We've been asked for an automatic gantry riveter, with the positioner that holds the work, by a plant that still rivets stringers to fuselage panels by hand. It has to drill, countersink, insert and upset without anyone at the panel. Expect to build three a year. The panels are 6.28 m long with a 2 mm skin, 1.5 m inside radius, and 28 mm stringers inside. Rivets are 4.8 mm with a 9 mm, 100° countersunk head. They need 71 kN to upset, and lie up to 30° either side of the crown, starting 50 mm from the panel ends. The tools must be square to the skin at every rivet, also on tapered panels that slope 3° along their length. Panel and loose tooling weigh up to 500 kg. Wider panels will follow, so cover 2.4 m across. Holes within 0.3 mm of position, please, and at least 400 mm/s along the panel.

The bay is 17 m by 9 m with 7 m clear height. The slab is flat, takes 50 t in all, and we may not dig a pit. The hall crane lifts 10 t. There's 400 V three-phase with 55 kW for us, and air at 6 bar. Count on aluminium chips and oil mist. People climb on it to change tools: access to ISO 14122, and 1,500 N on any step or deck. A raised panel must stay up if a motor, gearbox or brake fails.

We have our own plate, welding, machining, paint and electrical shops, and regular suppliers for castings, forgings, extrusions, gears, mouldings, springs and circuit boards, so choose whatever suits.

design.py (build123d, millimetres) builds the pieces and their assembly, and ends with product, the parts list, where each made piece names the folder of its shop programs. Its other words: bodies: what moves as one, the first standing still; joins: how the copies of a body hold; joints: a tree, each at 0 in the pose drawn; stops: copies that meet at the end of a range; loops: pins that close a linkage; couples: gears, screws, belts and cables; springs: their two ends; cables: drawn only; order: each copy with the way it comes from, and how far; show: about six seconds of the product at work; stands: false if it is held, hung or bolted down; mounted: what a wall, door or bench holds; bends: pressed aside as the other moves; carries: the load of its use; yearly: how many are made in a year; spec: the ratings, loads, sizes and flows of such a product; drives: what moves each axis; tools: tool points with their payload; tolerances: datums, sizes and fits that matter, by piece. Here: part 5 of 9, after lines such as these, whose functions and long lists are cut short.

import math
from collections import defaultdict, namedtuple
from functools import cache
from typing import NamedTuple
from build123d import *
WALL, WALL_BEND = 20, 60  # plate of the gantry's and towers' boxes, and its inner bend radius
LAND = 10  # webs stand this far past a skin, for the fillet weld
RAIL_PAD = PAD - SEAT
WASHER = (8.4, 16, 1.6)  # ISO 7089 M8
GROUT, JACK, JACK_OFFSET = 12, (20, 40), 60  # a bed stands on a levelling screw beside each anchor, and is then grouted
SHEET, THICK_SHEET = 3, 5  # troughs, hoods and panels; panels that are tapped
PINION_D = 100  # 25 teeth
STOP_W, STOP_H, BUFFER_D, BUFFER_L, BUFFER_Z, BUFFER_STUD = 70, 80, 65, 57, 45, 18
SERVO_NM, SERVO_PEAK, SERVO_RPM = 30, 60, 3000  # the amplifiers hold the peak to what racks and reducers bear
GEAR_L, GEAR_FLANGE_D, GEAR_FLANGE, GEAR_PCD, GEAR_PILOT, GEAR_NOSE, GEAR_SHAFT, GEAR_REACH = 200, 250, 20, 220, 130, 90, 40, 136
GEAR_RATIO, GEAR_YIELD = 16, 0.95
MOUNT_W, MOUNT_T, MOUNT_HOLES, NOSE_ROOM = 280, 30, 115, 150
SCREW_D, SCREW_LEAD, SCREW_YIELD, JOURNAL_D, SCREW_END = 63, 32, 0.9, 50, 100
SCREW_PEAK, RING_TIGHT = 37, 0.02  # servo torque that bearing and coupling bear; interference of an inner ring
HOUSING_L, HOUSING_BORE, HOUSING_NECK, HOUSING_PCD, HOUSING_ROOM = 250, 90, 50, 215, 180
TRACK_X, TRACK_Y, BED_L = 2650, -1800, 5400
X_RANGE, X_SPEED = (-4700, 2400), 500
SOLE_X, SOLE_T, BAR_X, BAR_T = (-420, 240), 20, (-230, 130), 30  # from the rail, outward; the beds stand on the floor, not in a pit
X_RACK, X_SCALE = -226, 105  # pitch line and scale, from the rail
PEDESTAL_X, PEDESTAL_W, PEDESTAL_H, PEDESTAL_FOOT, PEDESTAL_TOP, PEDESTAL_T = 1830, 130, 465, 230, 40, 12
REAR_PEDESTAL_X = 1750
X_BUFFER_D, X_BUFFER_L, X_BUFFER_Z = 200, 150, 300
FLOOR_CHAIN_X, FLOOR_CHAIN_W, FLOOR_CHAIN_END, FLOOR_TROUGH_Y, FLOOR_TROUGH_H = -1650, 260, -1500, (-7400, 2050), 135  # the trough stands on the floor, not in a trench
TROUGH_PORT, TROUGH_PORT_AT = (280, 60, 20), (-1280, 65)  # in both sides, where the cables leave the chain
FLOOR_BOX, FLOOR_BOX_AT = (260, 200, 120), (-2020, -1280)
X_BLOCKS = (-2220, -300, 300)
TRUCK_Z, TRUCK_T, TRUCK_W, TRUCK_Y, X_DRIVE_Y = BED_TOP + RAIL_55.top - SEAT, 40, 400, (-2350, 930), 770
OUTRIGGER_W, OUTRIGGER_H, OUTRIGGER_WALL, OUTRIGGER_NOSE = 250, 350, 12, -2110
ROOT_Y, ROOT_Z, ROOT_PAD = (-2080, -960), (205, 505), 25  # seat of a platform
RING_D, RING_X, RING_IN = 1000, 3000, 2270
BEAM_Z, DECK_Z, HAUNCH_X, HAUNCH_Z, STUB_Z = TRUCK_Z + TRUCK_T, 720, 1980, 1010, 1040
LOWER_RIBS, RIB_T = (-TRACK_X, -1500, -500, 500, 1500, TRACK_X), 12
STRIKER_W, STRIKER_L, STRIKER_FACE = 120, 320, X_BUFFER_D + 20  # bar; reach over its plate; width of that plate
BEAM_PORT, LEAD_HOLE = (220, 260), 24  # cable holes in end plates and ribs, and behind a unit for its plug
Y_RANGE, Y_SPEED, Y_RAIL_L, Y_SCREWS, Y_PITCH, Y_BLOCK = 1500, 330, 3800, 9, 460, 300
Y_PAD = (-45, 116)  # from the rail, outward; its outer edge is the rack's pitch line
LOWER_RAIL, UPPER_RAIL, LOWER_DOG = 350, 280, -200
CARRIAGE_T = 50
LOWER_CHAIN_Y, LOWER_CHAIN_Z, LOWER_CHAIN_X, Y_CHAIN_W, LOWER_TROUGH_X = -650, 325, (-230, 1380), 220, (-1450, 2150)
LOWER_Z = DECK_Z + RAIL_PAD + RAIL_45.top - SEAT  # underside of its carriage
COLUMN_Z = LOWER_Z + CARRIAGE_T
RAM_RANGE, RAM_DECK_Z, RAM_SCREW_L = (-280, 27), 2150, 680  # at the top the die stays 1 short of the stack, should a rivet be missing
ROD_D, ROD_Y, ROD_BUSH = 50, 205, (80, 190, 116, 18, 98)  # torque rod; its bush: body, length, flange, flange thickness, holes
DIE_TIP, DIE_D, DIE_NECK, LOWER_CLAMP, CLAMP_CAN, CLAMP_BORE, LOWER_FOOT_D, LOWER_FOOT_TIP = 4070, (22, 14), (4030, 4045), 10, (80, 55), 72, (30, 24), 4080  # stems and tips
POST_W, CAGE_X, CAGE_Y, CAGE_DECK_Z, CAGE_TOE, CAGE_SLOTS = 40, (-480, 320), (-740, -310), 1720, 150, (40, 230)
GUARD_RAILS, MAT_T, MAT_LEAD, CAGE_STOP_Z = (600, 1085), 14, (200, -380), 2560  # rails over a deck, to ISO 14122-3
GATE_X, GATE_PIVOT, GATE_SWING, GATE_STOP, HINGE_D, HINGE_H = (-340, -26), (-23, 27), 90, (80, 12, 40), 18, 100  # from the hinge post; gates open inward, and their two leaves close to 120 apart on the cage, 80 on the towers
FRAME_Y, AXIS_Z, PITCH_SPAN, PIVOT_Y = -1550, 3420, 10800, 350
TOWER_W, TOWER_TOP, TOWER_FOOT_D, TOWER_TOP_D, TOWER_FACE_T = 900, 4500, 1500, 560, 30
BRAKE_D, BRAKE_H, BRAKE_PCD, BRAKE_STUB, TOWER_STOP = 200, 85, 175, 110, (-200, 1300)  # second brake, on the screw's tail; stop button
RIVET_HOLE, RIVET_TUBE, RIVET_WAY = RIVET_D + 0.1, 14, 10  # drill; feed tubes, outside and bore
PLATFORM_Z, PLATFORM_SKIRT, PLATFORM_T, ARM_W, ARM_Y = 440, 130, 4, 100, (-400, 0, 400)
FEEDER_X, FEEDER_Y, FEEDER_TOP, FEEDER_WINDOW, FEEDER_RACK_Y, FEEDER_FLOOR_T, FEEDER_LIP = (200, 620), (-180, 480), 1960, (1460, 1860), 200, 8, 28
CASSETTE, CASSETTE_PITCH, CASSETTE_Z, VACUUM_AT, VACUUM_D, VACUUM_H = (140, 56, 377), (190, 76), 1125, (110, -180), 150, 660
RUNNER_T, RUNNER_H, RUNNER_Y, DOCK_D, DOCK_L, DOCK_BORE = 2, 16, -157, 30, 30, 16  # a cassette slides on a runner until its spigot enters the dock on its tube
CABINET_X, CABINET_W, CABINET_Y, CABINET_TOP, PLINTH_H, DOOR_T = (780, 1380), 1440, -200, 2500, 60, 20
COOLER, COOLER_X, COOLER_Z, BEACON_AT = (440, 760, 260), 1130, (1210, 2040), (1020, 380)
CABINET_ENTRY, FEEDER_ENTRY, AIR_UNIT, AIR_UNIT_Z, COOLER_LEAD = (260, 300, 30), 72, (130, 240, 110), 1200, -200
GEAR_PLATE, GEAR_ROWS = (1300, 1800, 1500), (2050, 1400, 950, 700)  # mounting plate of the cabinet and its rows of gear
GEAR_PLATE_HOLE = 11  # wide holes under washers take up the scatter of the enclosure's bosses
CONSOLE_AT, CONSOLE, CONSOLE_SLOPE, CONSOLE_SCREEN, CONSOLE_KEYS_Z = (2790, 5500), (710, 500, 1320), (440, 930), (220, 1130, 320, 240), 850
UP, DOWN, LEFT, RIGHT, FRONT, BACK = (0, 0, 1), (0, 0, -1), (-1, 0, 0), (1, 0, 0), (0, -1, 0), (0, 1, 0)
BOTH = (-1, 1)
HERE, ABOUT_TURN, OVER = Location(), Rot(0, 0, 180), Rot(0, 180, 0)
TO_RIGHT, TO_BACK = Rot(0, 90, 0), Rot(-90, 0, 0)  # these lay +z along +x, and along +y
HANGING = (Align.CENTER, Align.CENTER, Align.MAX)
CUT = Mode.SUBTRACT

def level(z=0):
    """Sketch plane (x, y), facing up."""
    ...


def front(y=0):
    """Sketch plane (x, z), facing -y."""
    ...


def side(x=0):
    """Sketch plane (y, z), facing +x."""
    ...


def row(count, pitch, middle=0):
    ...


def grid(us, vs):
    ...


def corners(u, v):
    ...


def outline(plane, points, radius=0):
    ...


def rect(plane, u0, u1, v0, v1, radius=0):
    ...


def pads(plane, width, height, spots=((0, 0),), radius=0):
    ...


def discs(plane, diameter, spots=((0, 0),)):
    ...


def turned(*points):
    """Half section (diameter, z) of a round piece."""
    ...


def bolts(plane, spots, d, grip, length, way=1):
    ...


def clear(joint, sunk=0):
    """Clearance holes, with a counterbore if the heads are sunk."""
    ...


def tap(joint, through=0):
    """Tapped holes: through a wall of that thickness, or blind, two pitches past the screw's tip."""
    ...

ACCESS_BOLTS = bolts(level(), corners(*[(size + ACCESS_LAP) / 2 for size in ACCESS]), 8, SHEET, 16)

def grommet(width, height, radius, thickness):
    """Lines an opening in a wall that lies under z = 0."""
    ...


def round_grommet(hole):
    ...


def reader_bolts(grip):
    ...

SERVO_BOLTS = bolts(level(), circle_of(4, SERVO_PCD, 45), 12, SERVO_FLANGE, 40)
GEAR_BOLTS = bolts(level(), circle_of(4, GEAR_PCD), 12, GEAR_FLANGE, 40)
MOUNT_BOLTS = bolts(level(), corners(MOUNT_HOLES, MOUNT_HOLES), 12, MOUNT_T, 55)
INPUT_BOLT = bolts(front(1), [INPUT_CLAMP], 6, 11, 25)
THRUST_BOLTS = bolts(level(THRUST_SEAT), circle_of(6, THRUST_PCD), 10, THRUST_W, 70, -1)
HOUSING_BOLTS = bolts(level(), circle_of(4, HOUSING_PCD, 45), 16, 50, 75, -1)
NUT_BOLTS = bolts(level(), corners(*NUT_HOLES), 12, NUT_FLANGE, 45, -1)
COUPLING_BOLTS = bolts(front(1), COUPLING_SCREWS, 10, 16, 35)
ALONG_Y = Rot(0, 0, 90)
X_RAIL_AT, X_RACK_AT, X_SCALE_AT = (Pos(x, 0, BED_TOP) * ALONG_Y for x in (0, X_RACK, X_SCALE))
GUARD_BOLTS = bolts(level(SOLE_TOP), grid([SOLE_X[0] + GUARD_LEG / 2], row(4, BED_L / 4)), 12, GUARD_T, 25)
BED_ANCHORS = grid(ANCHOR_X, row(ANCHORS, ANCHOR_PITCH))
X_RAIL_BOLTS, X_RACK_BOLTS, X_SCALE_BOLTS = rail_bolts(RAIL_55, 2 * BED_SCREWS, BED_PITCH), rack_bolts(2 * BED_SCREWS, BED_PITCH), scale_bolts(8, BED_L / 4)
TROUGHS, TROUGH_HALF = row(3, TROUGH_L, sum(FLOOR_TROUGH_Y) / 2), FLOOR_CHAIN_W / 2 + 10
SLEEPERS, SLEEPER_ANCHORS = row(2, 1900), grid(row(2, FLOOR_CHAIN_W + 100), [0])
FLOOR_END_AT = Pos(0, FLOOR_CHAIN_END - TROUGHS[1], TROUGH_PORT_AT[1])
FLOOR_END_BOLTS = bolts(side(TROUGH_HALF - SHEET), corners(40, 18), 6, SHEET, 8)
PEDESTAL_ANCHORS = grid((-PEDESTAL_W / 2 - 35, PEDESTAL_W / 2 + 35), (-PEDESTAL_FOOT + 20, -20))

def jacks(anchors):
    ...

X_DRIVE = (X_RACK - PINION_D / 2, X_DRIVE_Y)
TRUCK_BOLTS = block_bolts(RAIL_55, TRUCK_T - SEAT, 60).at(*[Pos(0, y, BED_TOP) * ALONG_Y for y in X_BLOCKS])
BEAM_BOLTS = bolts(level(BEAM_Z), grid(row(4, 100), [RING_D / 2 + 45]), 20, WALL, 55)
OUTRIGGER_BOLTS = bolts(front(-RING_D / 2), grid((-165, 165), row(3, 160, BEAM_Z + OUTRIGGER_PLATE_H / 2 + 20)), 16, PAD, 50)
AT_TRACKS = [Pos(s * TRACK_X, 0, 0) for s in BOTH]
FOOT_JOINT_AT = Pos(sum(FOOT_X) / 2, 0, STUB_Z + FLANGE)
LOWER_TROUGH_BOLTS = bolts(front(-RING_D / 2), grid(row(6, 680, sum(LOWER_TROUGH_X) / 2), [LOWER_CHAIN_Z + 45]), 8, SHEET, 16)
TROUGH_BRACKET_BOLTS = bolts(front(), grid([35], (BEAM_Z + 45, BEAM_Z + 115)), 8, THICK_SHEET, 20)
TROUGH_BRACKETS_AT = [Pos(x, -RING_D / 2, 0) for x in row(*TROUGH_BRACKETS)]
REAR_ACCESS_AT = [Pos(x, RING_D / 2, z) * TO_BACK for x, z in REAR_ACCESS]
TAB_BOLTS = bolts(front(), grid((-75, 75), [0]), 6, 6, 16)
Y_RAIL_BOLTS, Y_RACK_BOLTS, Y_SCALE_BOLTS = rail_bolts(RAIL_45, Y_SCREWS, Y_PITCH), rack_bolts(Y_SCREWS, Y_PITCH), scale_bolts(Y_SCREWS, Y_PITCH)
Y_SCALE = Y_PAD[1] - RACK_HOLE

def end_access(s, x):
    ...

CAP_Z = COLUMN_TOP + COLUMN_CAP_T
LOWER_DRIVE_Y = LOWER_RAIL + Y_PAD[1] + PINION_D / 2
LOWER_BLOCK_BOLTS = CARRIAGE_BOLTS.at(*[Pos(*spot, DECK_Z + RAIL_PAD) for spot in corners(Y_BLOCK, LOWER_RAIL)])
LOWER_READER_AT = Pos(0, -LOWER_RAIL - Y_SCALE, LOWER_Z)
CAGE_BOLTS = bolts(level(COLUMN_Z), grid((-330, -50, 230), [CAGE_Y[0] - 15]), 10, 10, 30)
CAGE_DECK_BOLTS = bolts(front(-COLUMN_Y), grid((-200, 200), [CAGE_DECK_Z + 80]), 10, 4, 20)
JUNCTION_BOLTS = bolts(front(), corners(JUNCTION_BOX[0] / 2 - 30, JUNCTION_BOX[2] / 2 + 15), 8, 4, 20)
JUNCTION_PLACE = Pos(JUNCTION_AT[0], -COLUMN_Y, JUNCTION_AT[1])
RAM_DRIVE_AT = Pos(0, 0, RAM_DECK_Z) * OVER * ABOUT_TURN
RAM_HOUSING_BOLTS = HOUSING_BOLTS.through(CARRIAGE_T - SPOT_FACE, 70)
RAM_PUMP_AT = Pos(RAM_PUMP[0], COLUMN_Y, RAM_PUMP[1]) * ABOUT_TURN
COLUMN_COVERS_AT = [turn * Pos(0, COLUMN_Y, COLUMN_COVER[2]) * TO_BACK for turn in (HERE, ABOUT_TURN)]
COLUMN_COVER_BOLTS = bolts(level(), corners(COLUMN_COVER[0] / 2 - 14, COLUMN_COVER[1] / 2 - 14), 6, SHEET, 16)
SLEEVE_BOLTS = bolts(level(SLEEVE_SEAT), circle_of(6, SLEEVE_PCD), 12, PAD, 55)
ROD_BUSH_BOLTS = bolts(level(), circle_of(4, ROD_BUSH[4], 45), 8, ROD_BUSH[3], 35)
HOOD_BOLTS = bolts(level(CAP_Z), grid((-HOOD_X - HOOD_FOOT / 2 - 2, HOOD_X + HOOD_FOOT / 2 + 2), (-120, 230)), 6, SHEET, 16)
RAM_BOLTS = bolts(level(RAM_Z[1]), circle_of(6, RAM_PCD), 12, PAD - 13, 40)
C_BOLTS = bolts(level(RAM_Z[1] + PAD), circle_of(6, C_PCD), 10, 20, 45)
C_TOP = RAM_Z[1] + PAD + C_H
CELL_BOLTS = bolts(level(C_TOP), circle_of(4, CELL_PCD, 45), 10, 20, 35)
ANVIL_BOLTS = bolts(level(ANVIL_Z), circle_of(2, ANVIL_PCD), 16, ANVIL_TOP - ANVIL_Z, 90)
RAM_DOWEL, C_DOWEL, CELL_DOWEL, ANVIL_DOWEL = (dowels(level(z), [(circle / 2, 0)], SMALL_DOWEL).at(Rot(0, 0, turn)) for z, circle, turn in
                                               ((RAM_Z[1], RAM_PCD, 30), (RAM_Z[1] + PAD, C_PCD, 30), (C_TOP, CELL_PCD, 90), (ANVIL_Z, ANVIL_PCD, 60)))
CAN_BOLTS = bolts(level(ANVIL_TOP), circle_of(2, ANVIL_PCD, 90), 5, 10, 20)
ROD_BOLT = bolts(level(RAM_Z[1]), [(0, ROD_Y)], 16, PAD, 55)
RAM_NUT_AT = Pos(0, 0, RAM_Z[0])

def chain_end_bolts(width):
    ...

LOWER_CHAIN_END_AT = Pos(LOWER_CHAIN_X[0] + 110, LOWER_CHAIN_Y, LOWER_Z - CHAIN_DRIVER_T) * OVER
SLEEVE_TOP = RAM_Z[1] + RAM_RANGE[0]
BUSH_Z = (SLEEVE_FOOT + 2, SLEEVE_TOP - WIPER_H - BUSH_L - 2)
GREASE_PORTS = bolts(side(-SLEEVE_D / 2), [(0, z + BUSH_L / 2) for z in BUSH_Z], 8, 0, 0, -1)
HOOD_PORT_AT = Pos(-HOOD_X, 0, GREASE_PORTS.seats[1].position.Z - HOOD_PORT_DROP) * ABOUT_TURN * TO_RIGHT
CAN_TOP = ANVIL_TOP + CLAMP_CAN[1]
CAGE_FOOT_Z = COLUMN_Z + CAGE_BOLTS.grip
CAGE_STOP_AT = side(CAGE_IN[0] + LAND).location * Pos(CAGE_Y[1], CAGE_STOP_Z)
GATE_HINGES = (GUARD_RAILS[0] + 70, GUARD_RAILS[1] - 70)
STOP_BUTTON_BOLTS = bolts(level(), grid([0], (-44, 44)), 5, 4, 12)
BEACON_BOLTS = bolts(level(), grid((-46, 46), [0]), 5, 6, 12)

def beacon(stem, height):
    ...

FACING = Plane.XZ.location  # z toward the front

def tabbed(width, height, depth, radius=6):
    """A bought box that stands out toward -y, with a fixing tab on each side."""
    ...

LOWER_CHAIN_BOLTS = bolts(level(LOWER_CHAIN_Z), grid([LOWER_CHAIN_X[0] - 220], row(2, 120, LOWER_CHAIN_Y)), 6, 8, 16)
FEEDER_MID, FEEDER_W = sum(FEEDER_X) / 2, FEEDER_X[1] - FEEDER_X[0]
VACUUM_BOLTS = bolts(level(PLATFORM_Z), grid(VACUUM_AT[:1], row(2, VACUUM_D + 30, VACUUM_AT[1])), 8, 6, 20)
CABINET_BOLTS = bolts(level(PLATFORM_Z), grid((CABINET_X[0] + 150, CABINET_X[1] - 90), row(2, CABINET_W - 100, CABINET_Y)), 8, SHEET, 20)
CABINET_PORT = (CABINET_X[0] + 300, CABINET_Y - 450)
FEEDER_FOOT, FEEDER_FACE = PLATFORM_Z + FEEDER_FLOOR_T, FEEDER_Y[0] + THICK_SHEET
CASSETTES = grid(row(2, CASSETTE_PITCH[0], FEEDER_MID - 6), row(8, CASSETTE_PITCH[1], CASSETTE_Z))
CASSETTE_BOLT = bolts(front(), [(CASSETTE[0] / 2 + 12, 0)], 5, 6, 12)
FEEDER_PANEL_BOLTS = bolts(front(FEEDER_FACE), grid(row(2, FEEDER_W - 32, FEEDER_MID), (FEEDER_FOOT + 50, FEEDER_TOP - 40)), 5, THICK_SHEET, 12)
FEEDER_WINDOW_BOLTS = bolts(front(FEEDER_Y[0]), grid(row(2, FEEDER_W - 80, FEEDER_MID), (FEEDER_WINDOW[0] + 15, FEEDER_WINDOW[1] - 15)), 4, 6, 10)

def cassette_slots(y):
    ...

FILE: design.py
@cache
def make_runner_frame():
    with BuildPart() as plate:
        extrude(pads(front(RUNNER_Y), FEEDER_W - 2 * SHEET, 8.5 * CASSETTE_PITCH[1], [(FEEDER_MID, CASSETTE_Z)]), SHEET)
        extrude(cassette_slots(RUNNER_Y), SHEET, mode=CUT)
    return plate.part


@cache
def make_dock():
    """Its funnel centres a cassette's spigot; z = 0 is the rack's face."""
    bore = DOCK_BORE + 0.2
    with BuildPart() as dock:
        revolve(turned((bore + 10, 2), (DOCK_D + 6, 2), (DOCK_D + 6, 0), (DOCK_D, 0), (DOCK_D, -SHEET), (DOCK_D + 1, -SHEET), (DOCK_D - 4, -12), (DOCK_D - 8, -DOCK_L),
                       (RIVET_WAY, -DOCK_L), (RIVET_WAY, -17.5), (bore, -17.5), (bore, -8)), Axis.Z)
    return dock.part


@cache
def make_feeder_roof():
    with BuildPart() as plate:
        extrude(rect(level(FEEDER_TOP), *FEEDER_X, *FEEDER_Y, 7), -SHEET)
    return plate.part


@cache
def make_feeder_grommet():
    return round_grommet(FEEDER_ENTRY)


@cache
def make_feeder_front():
    with BuildPart() as panel:
        extrude(rect(front(FEEDER_FACE), FEEDER_X[0] + 4, FEEDER_X[1] - 4, FEEDER_FOOT + 1, FEEDER_TOP - SHEET - 1), THICK_SHEET)
        extrude(pads(front(FEEDER_FACE), FEEDER_W - 110, FEEDER_WINDOW[1] - FEEDER_WINDOW[0] - 60, [(FEEDER_MID, sum(FEEDER_WINDOW) / 2)], 10), THICK_SHEET, mode=CUT)
        extrude(cassette_slots(FEEDER_FACE), THICK_SHEET, mode=CUT)
        clear(FEEDER_PANEL_BOLTS)
        tap(FEEDER_WINDOW_BOLTS, THICK_SHEET)
        tap(CASSETTE_BOLT.at(*[Pos(x, FEEDER_Y[0], z) for x, z in CASSETTES]), THICK_SHEET)
    return panel.part


@cache
def make_feeder_window():
    with BuildPart() as pane:
        extrude(rect(front(FEEDER_Y[0]), FEEDER_X[0] + 22, FEEDER_X[1] - 22, *FEEDER_WINDOW, 8), FEEDER_WINDOW_BOLTS.grip)
        clear(FEEDER_WINDOW_BOLTS)
    return pane.part


@cache
def make_cassette():
    w, h, d = CASSETTE
    with BuildPart() as box:
        extrude(pads(front(), w, h, radius=3), 12 - d)
        loft([pads(front(d - 12), w, h, radius=3), pads(front(d), w - 12, h - 12, radius=3)])  # lead-in
        extrude(discs(front(d), DOCK_BORE), -20)
        chamfer(box.edges().sort_by(Axis.Y)[-1], 2)
        extrude(discs(front(d), RIVET_WAY), -20, mode=CUT)
        extrude(rect(front(), -w / 2 - 4, w / 2 + 20, -h / 2 - 6, h / 2 + 6, 4), CASSETTE_BOLT.grip)
        extrude(pads(front(), 70, 8, radius=3), 22)  # grip
        clear(CASSETTE_BOLT)
    return box.part


@cache
def make_rivet_selector():
    return tabbed(130, 260, 220)


@cache
def make_chip_vacuum():
    z, d = PLATFORM_Z, VACUUM_D
    with BuildPart() as vacuum:
        with Locations(VACUUM_AT):
            add(revolve(turned((0, z), (d, z), (d, z + 130), (d + 12, z + 130), (d + 12, z + 150), (d, z + 150), (d, z + VACUUM_H - 120), (d + 12, z + VACUUM_H - 120), (d + 12, z + VACUUM_H - 60), (d - 50, z + VACUUM_H), (0, z + VACUUM_H)), Axis.Z, mode=Mode.PRIVATE))
        extrude(pads(level(z), 50, d + 56, [VACUUM_AT], 12), VACUUM_BOLTS.grip)
        clear(VACUUM_BOLTS)
    return vacuum.part


# ---- Control cabinet: its doors look outward

CABINET_END = CABINET_Y + CABINET_W / 2
GEAR_PLATE_AT = Pos(CABINET_X[0] + 30, CABINET_Y, 0) * Rot(0, 0, 90)  # its face is y = 0 and looks toward -y
GEAR_PLATE_BOLTS = bolts(front(THICK_SHEET), grid(row(2, GEAR_PLATE[0] - 40), row(2, GEAR_PLATE[1] - 40, GEAR_PLATE[2])), 8, THICK_SHEET + WASHER[2], 16)
COOLER_BOLTS = bolts(front(), corners(COOLER[0] / 2 + 12, COOLER[1] / 2 - 60), 6, 4, 14)
COOLERS_AT = [Pos(COOLER_X, CABINET_END, z) * ABOUT_TURN for z in COOLER_Z]
BEACON_PLACE = Pos(*BEACON_AT, CABINET_TOP)
SWITCHGEAR = {  # width, height, depth; row; places along it
    "Power module": ((150, 380, 270), 0, [-480]), "Servo amplifier": ((100, 380, 270), 0, row(6, 110, -50)), "Spindle drive": ((120, 380, 270), 0, [360]),
    "CNC": ((260, 300, 130), 1, [-380]), "Control supply": ((110, 125, 130), 1, [-50, -175]), "Safety relay": ((225, 100, 115), 1, [200]),
    "Main switch": ((140, 200, 130), 2, [-450]), "Branch breaker": ((45, 90, 75), 2, [-348, -292]), "Contactor": ((120, 170, 160), 2, [-200, -30]), "Terminal strip": ((1000, 60, 55), 3, [0]),
}
HANDLE_REACH = CABINET_W / 2 + SWITCHGEAR["Main switch"][2][0] - SWITCHGEAR["Main switch"][0][0] / 2
HANDLE_AT = Pos(CABINET_X[0] + 95, CABINET_Y - CABINET_W / 2, GEAR_ROWS[2]) * FACING  # on the far end wall
AIR_UNIT_AT = Pos(CABINET_PORT[0] + 60, CABINET_Y - CABINET_W / 2, AIR_UNIT_Z)
CABINET_NUTS = [GEAR_PLATE_BOLTS.at(GEAR_PLATE_AT), COOLER_BOLTS.at(*COOLERS_AT), BEACON_BOLTS.at(BEACON_PLACE, HANDLE_AT), TAB_BOLTS.at(AIR_UNIT_AT)]


def gear_bolts(name):
    return bolts(front(), grid([0], row(2, SWITCHGEAR[name][0][1] + 24)), 5, SHEET, 8)


def switchgear(name):
    width, height, depth = SWITCHGEAR[name][0]
    with BuildPart() as unit:
        extrude(pads(front(), width, height, radius=3), depth)
        extrude(pads(front(), 30, height + 44, radius=5), SHEET)
        extrude(pads(front(-depth), width - 24, 16, grid([0], row(2, height - 32))), -12, mode=CUT)  # terminals and sockets
        clear(gear_bolts(name))
    return unit.part


@cache
def make_cabinet():
    (back, face), half, sill = CABINET_X, CABINET_W / 2, PLATFORM_Z + PLINTH_H
    with BuildPart() as case:
        extrude(rect(level(sill), back, face, CABINET_Y - half, CABINET_END, 8), CABINET_TOP - sill)
        extrude(rect(level(PLATFORM_Z), back + 20, face - 20, CABINET_Y - half + 20, CABINET_END - 20), PLINTH_H)
        extrude(rect(level(sill + 2), back + 2, face - 2, CABINET_Y - half + 2, CABINET_END - 2, 6), CABINET_TOP - sill - 4, mode=CUT)
        extrude(rect(level(PLATFORM_Z + SHEET), back + 23, face - 23, CABINET_Y - half + 23, CABINET_END - 23), PLINTH_H, mode=CUT)
        extrude(rect(side(face), CABINET_Y - half + 30, CABINET_END - 30, sill + 30, CABINET_TOP - 30), -2, mode=CUT)
        extrude(pads(level(PLATFORM_Z), *CABINET_ENTRY[:2], [CABINET_PORT], CABINET_ENTRY[2]), SHEET, mode=CUT)
        extrude(pads(front(CABINET_END), 300, 160, grid([COOLER_X], row(2, 400, COOLER_Z[1]))), 2, mode=CUT)  # air to and from the cooler
        with Locations(COOLERS_AT[0] * Pos(0, 0, COOLER_LEAD) * FACING, HANDLE_AT, AIR_UNIT_AT * FACING):
            Cylinder(LEAD_HOLE / 2, 2, align=HANGING, mode=CUT)
        for joint in CABINET_NUTS:
            with Locations(*joint.seats):
                Cylinder(9, 24 if joint.d == 8 else 14, align=HANGING)
            tap(joint, 14)
        clear(CABINET_BOLTS)
    return case.part


@cache
def make_cabinet_door():
    width, height = CABINET_W / 2 - 6, CABINET_TOP - PLATFORM_Z - PLINTH_H - 12
    with BuildPart() as door:
        extrude(pads(side(), width, height, radius=5), DOOR_T)
        extrude(pads(side(), width - 60, height - 60), DOOR_T - 2, mode=CUT)
        extrude(pads(side(DOOR_T), 34, 220, [(width / 2 - 50, 0)], 12), 22)  # handle
    return door.part


@cache
def make_cabinet_grommet():
    """Foam strips, left off, close it round the cables"""
    return grommet(*CABINET_ENTRY, SHEET + PLATFORM_T)


@cache
def make_gear_plate():
    width, height, z = GEAR_PLATE
    with BuildPart() as plate:
        extrude(pads(front(), width, height, [(0, z)], 5), -THICK_SHEET)
        with Locations(*GEAR_PLATE_BOLTS.seats):
            Hole(GEAR_PLATE_HOLE / 2)
        for name, (_, line, places) in SWITCHGEAR.items():
            tap(gear_bolts(name).at(*[Pos(x, 0, GEAR_ROWS[line]) for x in places]), THICK_SHEET)
    return plate.part


@cache
def make_power_module():
    return switchgear("Power module")


@cache
def make_servo_amplifier():
    return switchgear("Servo amplifier")


@cache
def make_spindle_drive():
    return switchgear("Spindle drive")


@cache
def make_cnc():
    return switchgear("CNC")


@cache
def make_control_supply():
    return switchgear("Control supply")


@cache
def make_safety_relay():
    return switchgear("Safety relay")


@cache
def make_main_switch():
    return switchgear("Main switch")


@cache
def make_branch_breaker():
    return switchgear("Branch breaker")


@cache
def make_contactor():
    return switchgear("Contactor")


@cache
def make_terminal_strip():
    return switchgear("Terminal strip")


@cache
def make_switch_handle():
    with BuildPart() as handle:
        extrude(pads(level(), 112, 72, radius=8), BEACON_BOLTS.grip)
        extrude(discs(level(), 64), 20)
        extrude(pads(level(20), 18, 100, radius=6), 25)
        extrude(pads(level(), 10, 10), -HANDLE_REACH)
        clear(BEACON_BOLTS)
    return handle.part


@cache
def make_air_unit():
    return tabbed(*AIR_UNIT)


def cooling_unit():
    w, h, d = COOLER
    with BuildPart() as cooler:
        extrude(pads(front(), w, h, radius=10), d)
        extrude(pads(front(), w + 48, 40, grid([0], row(2, h - 120)), 5), COOLER_BOLTS.grip)
        extrude(pads(front(-d), w - 110, 18, [(0, z + dz) for z in (-190, 190) for dz in row(9, 30)]), -25, mode=CUT)  # louvres
        clear(COOLER_BOLTS)
    return cooler.part


@cache
def make_cooler():
    return cooling_unit()


@cache
def make_chiller():
    return cooling_unit()


@cache
def make_beacon():
    return beacon(130, 130)


# ---- Operator's console: its face lies on y = 0

CONSOLE_PLACE = Pos(*CONSOLE_AT)
CONSOLE_ANCHORS = grid((100, CONSOLE[0] - 100), [CONSOLE[1] + 40])
CONSOLE_STOP_AT = Pos(CONSOLE[0] - 110, 0, CONSOLE_KEYS_Z) * FACING


@cache
def make_console():
    (width, depth, height), (knee, shoulder) = CONSOLE, CONSOLE_SLOPE
    with BuildPart() as desk:
        extrude(outline(front(), [(0, 0), (width, 0), (width, shoulder), (knee, height), (0, height)], 10), -depth)
        extrude(discs(front(), 30, grid(row(6, 70, 260), [CONSOLE_KEYS_Z])), 12)  # start, hold, reset, mode key, jog
        extrude(pads(level(), 80, 100, CONSOLE_ANCHORS, 8), SOLE_T)
        extrude(discs(level(), 26, CONSOLE_ANCHORS), SOLE_T, mode=CUT)
        tap(STOP_BUTTON_BOLTS.at(CONSOLE_STOP_AT), 12)
    return desk.part


@cache
def make_console_screen():
    x, z, width, height = CONSOLE_SCREEN
    with BuildPart() as screen:
        extrude(pads(front(), width, height, [(x, z)], 8), 8)
    return screen.part


# ---- Erection, in the order of assembly

PLACES, BODIES = defaultdict(list), defaultdict(list, floor=[])
JOINS, JOINTS, LOOPS, COUPLES, STOPS, SPRINGS, DRIVES, MOUNTED = ([] for _ in range(8))


def axis_of(place, way=UP):
    return tuple(round(v, 6) + 0.0 for v in (place * Pos(*way)).position - place.position)


def join(kind, these, those):
    JOINS.extend([a, b, kind] for a in these for b in those)


class Bench:
    """A sub-assembly: records each copy's place and body, and the order in which the copies go on."""

    def __init__(self, name, body, at=HERE):
        self.name, self.body, self.at, self.steps = name, body, at, []

    def point(self, *xyz):
        return [round(v, 3) for v in (self.at * Pos(*xyz)).position]

    def copy(self, piece, place, body=None):
        PLACES[piece].append(self.at * place)
        name = f"{piece}-{len(PLACES[piece])}"
        BODIES[body or self.body].append(name)
        return name

    def step(self, names, way, travel):
        self.steps.append({"put": list(names), "from": list(axis_of(self.at, way)), "travel": travel})
        return names

    def steer(self, names, *path):
        """Several straight moves, listed from its place outward."""
        self.steps.append({"put": list(names), "path": [list(axis_of(self.at, point)) for point in path]})
        return names

    def put(self, piece, *places, way=UP, travel=300, body=None):
        return self.step([self.copy(piece, place, body) for place in places or [HERE]], way, travel)

    def unit(self, place, *parts, way=UP, travel=300):
        """The parts (piece, body) of one bought unit."""
        return self.step([self.copy(piece, place, body) for piece, body in parts], way, travel)

    def weld(self, piece, *places, to, way=UP, travel=300):
        """MAG welded to each copy in to."""
        names = self.put(piece, *places, way=way, travel=travel)
        join("weld", names, to)
        return names

    def screw(self, joint, body=None, travel=0):
        by_way = defaultdict(list)
        for seat in joint.seats:
            by_way[axis_of(seat)].append(self.copy(f"Screw M{joint.d}x{joint.length}", seat * Pos(0, 0, joint.grip), body))
        for way, names in by_way.items():
            self.step(names, way, travel or joint.length + 5)

    def nuts(self, piece, joint, thickness):
        seats = [seat * OVER for seat in joint.behind(thickness).seats]
        return self.put(piece, *seats, way=axis_of(seats[0]), travel=25)

    def clinch(self, sheet, joint, thickness):
        join("press", sheet, self.nuts(f"Clinch nut M{joint.d}", joint, thickness))

    def pin(self, pins, into, piece=None):
        """Drives dowels into the copy under the joint face."""
        seats = [seat * Pos(0, 0, pins.grip - pins.length) for seat in pins.seats]
        join("press", self.put(piece or f"Dowel {pins.d}x{pins.length}", *seats, way=axis_of(seats[0]), travel=pins.length + 30), into)

    def clock(self, pins, into, turn=HERE):
        """A diamond pin beside a pilot, its lands square to the line between the two; turned over, it is pressed into the copy above."""
        self.pin(pins._replace(seats=[seat * turn for seat in pins.seats]), into, "Diamond pin")

    def line(self, wall, piece, place):
        join("snap", self.put(piece, place, way=axis_of(place), travel=50), wall)

    def fit(self, piece, place, joint, travel=100, way=None):
        """Sets a piece on its joint face and screws it down."""
        names = self.put(piece, place, way=way or axis_of(place * joint.seats[0]), travel=travel)
        self.screw(joint.at(place))
        return names

    def aside(self, name, place=HERE, body=None):
        return Bench(name, body or self.body, self.at * place)

    def also(self, body, place=HERE):
        """Goes on at this bench with the pieces of another body."""
        other = self.aside(self.name, place, body)
        other.steps = self.steps
        return other

    def take(self, group, way=UP, travel=300, path=()):
        self.steps.append({"group": group.name, "steps": group.steps})
        self.steer([f"@{group.name}"], *path) if path else self.step([f"@{group.name}"], way, travel)

    def joint(self, name, kind, on, moves, at, axis, span=None, **more):
        JOINTS.append({"name": name, "type": kind, "on": on, "moves": moves, "at": self.point(*at), "axis": list(axis_of(self.at, axis)), **({"range": list(span)} if span else {}), **more})


def couple(follows, drive, ratio, follower, driver):
    COUPLES.append({"follows": follows, "drive": drive, "ratio": ratio, "between": [follower, driver], "unit": True})


def stop(joint, at, moving, fixed):
    STOPS.append({"joint": joint, "at": at, "between": [moving, fixed]})


def drive(joint, by, rated, peak, speed, brake=True):
    DRIVES.append({"joint": joint, "by": list(by), "rated": round(rated), "peak": round(peak), "speed": round(speed), "brake": brake})


site = Bench("site", "floor")
RAM_DOWN = {"lower ram": RAM_RANGE[0]}  # the lower tool drops under the contour boards before gantry or frame travel
PARKED = {**RAM_DOWN, "X": X_RANGE[1]}  # frame and upper tools have their whole ranges when the gantry stands past the panel


def fit_servo(bench, place, body, hub, travel=300):
    case, rotor = bench.unit(place, ("Servo case", None), ("Servo rotor", body), way=axis_of(place), travel=travel)
    bench.screw(SERVO_BOLTS.at(place))
    bench.screw(INPUT_BOLT.at(place), body, GEAR_FLANGE_D)
    join("clamp", [hub], [rotor])
    return case, rotor


def fit_gear_motor(bench, place, name, output, travel=300):
    """Gearbox and servo on a face at place; the rotor follows the hinge named output."""
    axis = axis_of(place)
    back = place * Pos(0, 0, GEAR_L)
    _, carrier, sun = bench.step([bench.copy("Gearbox case", place), bench.copy("Gearbox carrier", place, output), bench.copy("Gearbox sun", back, f"{name} rotor")], axis, travel)
    bench.screw(GEAR_BOLTS.at(place))
    motor = fit_servo(bench, back, f"{name} rotor", sun, travel)
    for body in (output, f"{name} rotor"):
        bench.joint(body, "hinge", bench.body, body, place.position, axis)
    couple(f"{name} rotor", output, GEAR_RATIO, sun, carrier)
    return carrier, motor


def fit_rack_drive(bench, place, name, joint, rack_copy, sense):
    unit = bench.aside(f"{name} drive", place)
    unit.put("Gearbox mount")
    carrier, motor = fit_gear_motor(unit, Pos(0, 0, MOUNT_T), name, f"{name} pinion")
    pinion = unit.put("Pinion", Pos(0, 0, MOUNT_T), way=DOWN, body=f"{name} pinion")
    join("press", pinion, [carrier])  # shrunk on over the key
    bench.take(unit, axis_of(place))
    bench.screw(MOUNT_BOLTS.at(place))
    couple(f"{name} pinion", joint, sense * 360 / (math.pi * PINION_D), pinion[0], rack_copy)
    return motor


def rack_force(torque):
    return torque * GEAR_RATIO * GEAR_YIELD / (PINION_D / 2000)


def screw_force(torque):
    return torque * GEAR_RATIO * GEAR_YIELD * SCREW_YIELD * 2 * math.pi / (SCREW_LEAD / 1000)


def fit_thrust_housing(bench, place, name, travel=300, joint=HOUSING_BOLTS):
    unit = bench.aside(f"{name} bearing", place)
    unit.put("Thrust housing")
    _, inner = unit.unit(HERE, ("Thrust outer ring", None), ("Thrust inner ring", f"{name} screw"), way=DOWN)
    unit.screw(THRUST_BOLTS)
    bench.take(unit, axis_of(place), travel)
    bench.screw(joint.at(place), travel=200)
    return inner


def fit_screw_drive(bench, place, name, screw, nut, inner, travel=300):
    axis = axis_of(place)
    bench.put("Lock nut", place, way=axis, travel=travel, body=f"{name} screw")
    coupling = bench.put("Coupling", place, way=axis, travel=travel, body=f"{name} screw")
    carrier, motor = fit_gear_motor(bench, place * Pos(0, 0, HOUSING_L), name, f"{name} screw", travel)
    bench.screw(COUPLING_BOLTS.at(place), f"{name} screw", GEAR_FLANGE_D)
    join("clamp", coupling, [screw, carrier])
    join("press", [inner], [screw])
    couple(f"{name} screw", name, -axis[2] * 360 / SCREW_LEAD, screw, nut)
    drive(name, motor, screw_force(SERVO_NM), screw_force(SCREW_PEAK), SERVO_RPM / 60 / GEAR_RATIO * SCREW_LEAD)


def lay_rail(bench, piece, place, joint, block_piece, stations, body):
    """A rail with its blocks on it, screwed down."""
    names = [bench.copy(piece, place), *[bench.copy(block_piece, place * Pos(s, 0, 0), body) for s in stations]]
    bench.step(names, axis_of(place), 100)
    bench.screw(joint.at(place))


def fit_buffers(bench, places):
    return [bench.put("Buffer", place, way=axis_of(place, RIGHT), travel=50)[0] for place in places]


def fit_stop_button(bench, place):
    bench.unit(place, ("Stop box", None), ("Stop button", None), way=axis_of(place))
    bench.screw(STOP_BUTTON_BOLTS.at(place))


def hang_gate(bench, name, place, hinge_post):
    fixed, gate = bench.also(bench.body, place), bench.aside(name, place, name)
    rest = fixed.weld("Gate stop", Pos(POST_W / 2 - GATE_STOP[0], -POST_W / 2, GATE_HINGES[1]), to=[hinge_post], way=FRONT)
    stiles = gate.put("Gate stile", *[Pos(x - s * POST_W / 2, 0, GUARD_RAILS[0] - POST_W / 2) for s, x in zip(BOTH, GATE_X)])
    gate.weld("Gate bar", *[Pos(GATE_X[0] + POST_W, 0, z) * TO_RIGHT for z in GUARD_RAILS], to=stiles, way=FRONT)
    for z in GATE_HINGES:
        leaves = gate.unit(Pos(0, 0, z), ("Hinge post leaf", bench.body), ("Hinge gate leaf", None), way=BACK)
        JOINS.extend([leaf, tube, "weld"] for leaf, tube in zip(leaves, (hinge_post, stiles[1])))
    fixed.take(gate, path=[(0, 100, 0), (-60, 0, 0), (0, 0, 700 * axis_of(place)[2])])
    fixed.joint(name, "hinge", bench.body, name, (*GATE_PIVOT, GATE_HINGES[1]), DOWN, (0, GATE_SWING), holds_by=leaves)
    stop(name, 0, stiles[1], rest[0])
    stop(name, GATE_SWING, *reversed(leaves))


def hang_gates(bench, name, place, span, left_post, right_post):
    """A double gate, wide enough for a stair; its left leaf is a right one turned over."""
    hang_gate(bench, f"{name} right leaf", place, right_post)
    hang_gate(bench, f"{name} left leaf", place * Pos(-span, 0, sum(GUARD_RAILS)) * OVER, left_post)


def set_bed(bed, sole, anchors, grout_piece):
    """Levelled on its screws, anchored and grouted."""
    bed.put("Levelling screw", *[Pos(*spot, JACK[1]) for spot in jacks(anchors)], travel=60)
    site.take(bed)
    studs = site.put("Bed anchor", *[bed.at * Pos(*spot) for spot in anchors], travel=70)
    MOUNTED.extend(studs)
    layer = [site.copy(grout_piece, bed.at)]
    site.steps.append({"put": layer, "in_place": "poured"})
    join("glue", layer, sole + studs)


# Track
X_RACKS = {}
for s in BOTH:
    track = Pos(s * TRACK_X, TRACK_Y, 0) * (HERE if s > 0 else ABOUT_TURN)
    for y in row(2, BED_L):
        bed = site.aside(f"bed {len(PLACES['Bed sole']) + 1}", track * Pos(0, y, 0))
        sole = bed.put("Bed sole")
        bed.weld("Bed bar", to=sole)
        set_bed(bed, sole, BED_ANCHORS, "Bed grout")
        site.fit("Rack guard", bed.at, GUARD_BOLTS)
    lay_rail(site, "X rail", track * X_RAIL_AT, X_RAIL_BOLTS, "Block 55", [s * (y - TRACK_Y) for y in X_BLOCKS], "gantry")
    X_RACKS[s], = site.fit("X rack", track * X_RACK_AT, X_RACK_BOLTS)
    site.fit("X scale", track * X_SCALE_AT, X_SCALE_BOLTS)
for k, y in enumerate(TROUGHS):
    trough = site.aside(f"floor trough {k + 1}", Pos(FLOOR_CHAIN_X, y, 0))
    sleepers = trough.put("Sleeper", *[Pos(0, at, 0) for at in SLEEPERS])
    channel = trough.weld("Middle trough" if k == 1 else "Floor trough", to=sleepers)
    if k == 1:
        for turn in (HERE, ABOUT_TURN):
            trough.line(channel, "Trough grommet", Pos(0, TROUGH_PORT_AT[0] - y, TROUGH_PORT_AT[1]) * turn * side(TROUGH_HALF).location)
            trough.fit("Floor chain end", FLOOR_END_AT * turn, FLOOR_END_BOLTS, travel=150, way=UP)
    site.take(trough)
    MOUNTED += sleepers
FLOOR_BOX_PLACE = Pos(*FLOOR_BOX_AT) * ALONG_Y
site.put("Floor box", FLOOR_BOX_PLACE)
MOUNTED += site.put("Anchor", *[place * Pos(*spot) for place in (FLOOR_BOX_PLACE, *[Pos(FLOOR_CHAIN_X, y + at, 0) for y, at in grid(TROUGHS, SLEEPERS)]) for spot in SLEEPER_ANCHORS], travel=60)
X_BUFFERS = []
for place in (Pos(PEDESTAL_X, X_RANGE[0] - RING_D / 2 - STRIKER_L - X_BUFFER_L, 0), Pos(REAR_PEDESTAL_X, X_RANGE[1] + RING_D / 2 + X_BUFFER_L, 0) * ABOUT_TURN):
    pedestal = site.aside(f"pedestal {len(X_BUFFERS) + 1}", place)
    foot = pedestal.put("Pedestal foot")
    face = pedestal.weld("Pedestal face", to=foot)
    cheeks = pedestal.weld("Pedestal cheek", *[Pos(x, 0, 0) for x in row(2, PEDESTAL_W - PEDESTAL_T)], to=foot + face)
    pedestal.weld("Pedestal back", to=cheeks)
    X_BUFFERS += pedestal.put("X buffer", way=BACK)
    site.take(pedestal)
    MOUNTED += foot + site.put("Anchor", *[place * Pos(*spot) for spot in PEDESTAL_ANCHORS], travel=60)


def y_pads(bench, deck, span, seat):
    """Welds the two pads of a cross axis on; seat is the plane of their tops."""
    places = [seat * turn * Pos(0, span, 0) for turn in (HERE, ABOUT_TURN)]
    bench.weld("Y pad", *places, to=deck, way=axis_of(seat))
    return places


def y_stops(seat, y):
    return [seat * Pos(0, y, -RAIL_PAD) * turn * Pos(-Y_RANGE - STOP_W / 2, 0, 0) for turn in (HERE, ABOUT_TURN)]


def y_guides(bench, places, body):
    for place in places:
        lay_rail(bench, "Y rail", place, Y_RAIL_BOLTS, "Block 45", (-Y_BLOCK, Y_BLOCK), body)
    bench.fit("Y scale", places[1] * Pos(0, Y_SCALE, 0), Y_SCALE_BOLTS)
    return bench.fit("Y rack", places[0] * Pos(0, Y_PAD[1], 0), Y_RACK_BOLTS)[0]


# Trucks and lower beam
gantry = site.also("gantry")
gantry.joint("X", "slide", "floor", "gantry", (0, 0, TRUCK_Z), BACK, X_RANGE, after=RAM_DOWN)
for s, track in zip(BOTH, AT_TRACKS):
    truck = gantry.aside("right truck" if s > 0 else "left truck", track)
    plate = truck.put("Truck plate" if s > 0 else "Mirrored truck plate")
    end = truck.weld("Outrigger plate", to=plate)
    tube = truck.weld("Outrigger", to=plate + end)
    truck.weld("Outrigger cap", to=tube, way=FRONT)
    truck.weld("Outrigger pad", to=tube)
    truck.weld("Platform pad", Pos(s * OUTRIGGER_W / 2 - (s < 0) * ROOT_PAD, 0, 0), to=tube, way=(s, 0, 0))
    reader = Pos(s * X_SCALE, X_DRIVE_Y, TRUCK_Z) * ALONG_Y
    truck.put("Read head", reader, way=DOWN)
    truck.screw(reader_bolts(TRUCK_T).at(reader))
    gantry.take(truck)
    gantry.screw(TRUCK_BOLTS.at(track))

beam = gantry.aside("lower beam")
bottom = beam.put("Lower bottom")
webs = beam.weld("Lower front web", to=bottom) + beam.weld("Lower rear web", to=bottom)
beam.weld("Lower rib", *[Pos(x, 0, 0) for x in LOWER_RIBS], to=bottom + webs, travel=1000)
ends = beam.weld("Lower end", *[Pos(s * (RING_X - LAND - WALL / 2), 0, 0) for s in BOTH], to=bottom + webs, travel=1000)
deck = beam.weld("Lower deck", to=webs, travel=500)
stub_flanges = {s: beam.weld("Stub flange", turn * FOOT_JOINT_AT, to=webs + [end]) for s, turn, end in zip(BOTH, (ABOUT_TURN, HERE), ends)}
striker = beam.weld("Striker", Pos(PEDESTAL_X, -RING_D / 2, BEAM_Z + WALL + STRIKER_W / 2), to=webs[:1], way=FRONT)
striker_plate = beam.weld("Striker plate", Pos(PEDESTAL_X, -RING_D / 2 - STRIKER_L, 0), to=striker, way=FRONT)
LOWER_SEAT = Pos(0, 0, DECK_Z + RAIL_PAD)
lower_pads = y_pads(beam, deck, LOWER_RAIL, LOWER_SEAT)
beam.weld("Stop block", *y_stops(LOWER_SEAT, LOWER_DOG), to=deck)
lower_buffers = fit_buffers(beam, y_stops(LOWER_SEAT, LOWER_DOG))
lower_rack = y_guides(beam, lower_pads, "lower head")
beam.clinch(beam.fit("Lower trough", HERE, LOWER_TROUGH_BOLTS, way=UP), LOWER_CHAIN_BOLTS, SHEET)
beam.put("Trough bracket", *TROUGH_BRACKETS_AT, way=FRONT)
beam.screw(TROUGH_BRACKET_BOLTS.at(*TROUGH_BRACKETS_AT))
for place in (*REAR_ACCESS_AT, *[end_access(s, RING_X - LAND) for s in BOTH]):
    beam.fit("Access cover", place, ACCESS_BOLTS)
beam.fit("Lower chain", HERE, LOWER_CHAIN_BOLTS)
gantry.take(beam, travel=1000)
gantry.screw(BEAM_BOLTS.at(*AT_TRACKS))
gantry.screw(OUTRIGGER_BOLTS.at(*AT_TRACKS))
for s, name in zip(BOTH, ("X left", "X right")):
    motor = fit_rack_drive(gantry, Pos(s * (TRACK_X + X_DRIVE[0]), X_DRIVE_Y, BEAM_Z), name, "X", X_RACKS[s], -s)
drive("X", motor, 2 * rack_force(SERVO_NM), 2 * rack_force(SERVO_PEAK), X_SPEED)  # both sides, synchronised; one motor is named for the two
stop("X", X_RANGE[0], striker_plate[0], X_BUFFERS[0])
stop("X", X_RANGE[1], webs[1], X_BUFFERS[1])

# Lower head
head = gantry.aside("lower head", body="lower head")
gantry.joint("Y lower", "slide", "gantry", "lower head", (0, 0, LOWER_Z), RIGHT, (-Y_RANGE, Y_RANGE), after=RAM_DOWN)
plate = head.put("Lower carriage")
dog = head.weld("Stop dog", Pos(0, LOWER_DOG, LOWER_Z - STOP_H), to=plate, way=DOWN)
head.weld("Lower chain driver", to=plate, way=DOWN)
webs = head.weld("Column front", to=plate) + head.weld("Column rear", to=plate)
head.weld("Ram deck", to=webs, way=RIGHT, travel=800)
sides = head.weld("Column side", to=webs, way=RIGHT) + head.weld("Column side", ABOUT_TURN, to=webs, way=LEFT)
head.weld("Column cap", to=webs + sides)
head.fit("Lower chain end", LOWER_CHAIN_END_AT, chain_end_bolts(Y_CHAIN_W))

head.put("Read head", LOWER_READER_AT, way=DOWN)
head.screw(reader_bolts(CARRIAGE_T).at(LOWER_READER_AT))
inner = fit_thrust_housing(head, RAM_DRIVE_AT, "lower ram", 1500, RAM_HOUSING_BOLTS)
guide = head.aside("ram guide")
sleeve = guide.put("Ram sleeve")
for z, way in zip(BUSH_Z, (DOWN, UP)):
    join("glue", sleeve, guide.put("Ram bush", Pos(0, 0, z), way=way))
tube = guide.put("Ram tube", way=DOWN, travel=900, body="lower ram")
join("press", sleeve, guide.put("Ram wiper", travel=320))
nut = guide.copy("Ball nut", RAM_NUT_AT, "lower ram")
screw = guide.copy("Ram screw", RAM_DRIVE_AT, "lower ram screw")
guide.step([nut, screw], DOWN, 400)
guide.screw(NUT_BOLTS.at(RAM_NUT_AT), "lower ram")
head.take(guide, travel=1000)
head.screw(SLEEVE_BOLTS)
head.steer([head.copy("Grease fitting", GREASE_PORTS.seats[0])], (-20, 0, 0), (0, -180, 0), (120, 0, -200), (0, -320, 0))
head.put("Grease fitting", GREASE_PORTS.seats[1], way=LEFT)
fit_screw_drive(head, RAM_DRIVE_AT, "lower ram", screw, nut, inner, 1500)
head.fit("Rod bush", Pos(0, ROD_Y, CAP_Z), ROD_BUSH_BOLTS)
head.line(head.fit("Ram hood", HERE, HOOD_BOLTS, travel=700), "Hood grommet", HOOD_PORT_AT)
head.put("Torque rod", travel=700, body="lower ram")
head.joint("lower ram", "slide", "lower head", "lower ram", (0, 0, SLEEVE_TOP), UP, RAM_RANGE, after={"lower clamp": -LOWER_CLAMP})  # the inner foot gives way to the panel
top = head.also("lower ram")
top.clock(RAM_DOWEL, tube)
ram_head = top.fit("Ram head", HERE, RAM_BOLTS)
top.screw(ROD_BOLT)
stop("lower ram", RAM_RANGE[0], ram_head[0], sleeve[0])
stop("lower ram", RAM_RANGE[1], tube[0], sleeve[0])
top.clock(C_DOWEL, ram_head)
actuator = top.unit(HERE, ("C actuator case", None), ("C actuator table", "lower tool"))
top.screw(C_BOLTS)
top.joint("C", "hinge", "lower ram", "lower tool", (0, 0, C_TOP), UP, (-180, 180))
drive("C", actuator, 400, 1900, 90)
tool = head.also("lower tool")
pinned = tool.aside("anvil load cell")  # both pins are pressed in on the bench, so that no force goes through the actuator's bearing
cell = pinned.put("Anvil load cell")
pinned.clock(ANVIL_DOWEL, cell)
pinned.clock(CELL_DOWEL, cell, OVER)
tool.take(pinned, travel=100)
tool.screw(CELL_BOLTS)
tool.fit("Anvil", HERE, ANVIL_BOLTS)
tool.put("Die", travel=50)
cylinder = tool.unit(HERE, ("Clamp can", None), ("Clamp piston", "lower clamp"), travel=220)
tool.screw(CAN_BOLTS)
tool.joint("lower clamp", "slide", "lower tool", "lower clamp", (0, 0, CAN_TOP), UP, (-LOWER_CLAMP, 0))
drive("lower clamp", cylinder, 4000, 4000, 100, False)
for end in (-LOWER_CLAMP, 0):
    stop("lower clamp", end, *reversed(cylinder))
gantry.take(head, travel=500)
for end, buffer in zip((-Y_RANGE, Y_RANGE), lower_buffers):
    stop("Y lower", end, dog[0], buffer)

head = site.also("lower head")
head.screw(LOWER_BLOCK_BOLTS)
motor = fit_rack_drive(head, Pos(0, LOWER_DRIVE_Y, COLUMN_Z), "Y lower", "Y lower", lower_rack, -1)
drive("Y lower", motor, rack_force(SERVO_NM), rack_force(SERVO_PEAK), Y_SPEED)
head.fit("Junction box", JUNCTION_PLACE, JUNCTION_BOLTS)
head.fit("Lubricator", RAM_PUMP_AT, TAB_BOLTS)
for place in COLUMN_COVERS_AT:
    head.fit("Column cover", place, COLUMN_COVER_BOLTS)
cage = head.aside("cage")
foot = cage.put("Cage foot")
posts = cage.weld("Cage post", *[Pos(x, CAGE_Y[0], CAGE_FOOT_Z) for x in CAGE_X], to=foot)
deck = cage.weld("Cage deck", to=posts, way=BACK, travel=600)
rear_posts = cage.weld("Cage rear post", *[Pos(x, CAGE_Y[1], CAGE_DECK_Z - PLATFORM_T) for x in CAGE_X], to=deck)
for x, way, pair in zip(CAGE_X, (LEFT, RIGHT), zip(posts, rear_posts)):
    cage.weld("Cage side rail", *[Pos(x, CAGE_Y[0] + POST_W / 2, CAGE_DECK_Z + z) * TO_BACK for z in GUARD_RAILS], to=pair, way=way)
cage.weld("Button pad", CAGE_STOP_AT, to=rear_posts[:1], way=RIGHT)
hang_gates(cage, "cage gate", Pos(CAGE_X[1], CAGE_Y[0], CAGE_DECK_Z), CAGE_X[1] - CAGE_X[0], *posts)
fit_stop_button(cage, CAGE_STOP_AT)
join("glue", cage.steer([cage.copy("Safety mat", HERE)], (0, 0, 200), (0, 600, 0)), deck)
head.take(cage, FRONT, 700)
head.screw(CAGE_BOLTS)
head.screw(CAGE_DECK_BOLTS)

# Towers; the far one slides as the frame pitches
TOWER_PLACES, ROLL_PLACES = [Pos(0, FRAME_Y, 0) * turn * Pos(0, -PITCH_SPAN / 2 - PIVOT_Y, 0) for turn in (HERE, ABOUT_TURN)], []
TOWER_STOPS_AT = [Pos(0, *TOWER_STOP) * turn * side(TOWER_W / 2).location for turn in (ABOUT_TURN, HERE)]
roll_flanges = []
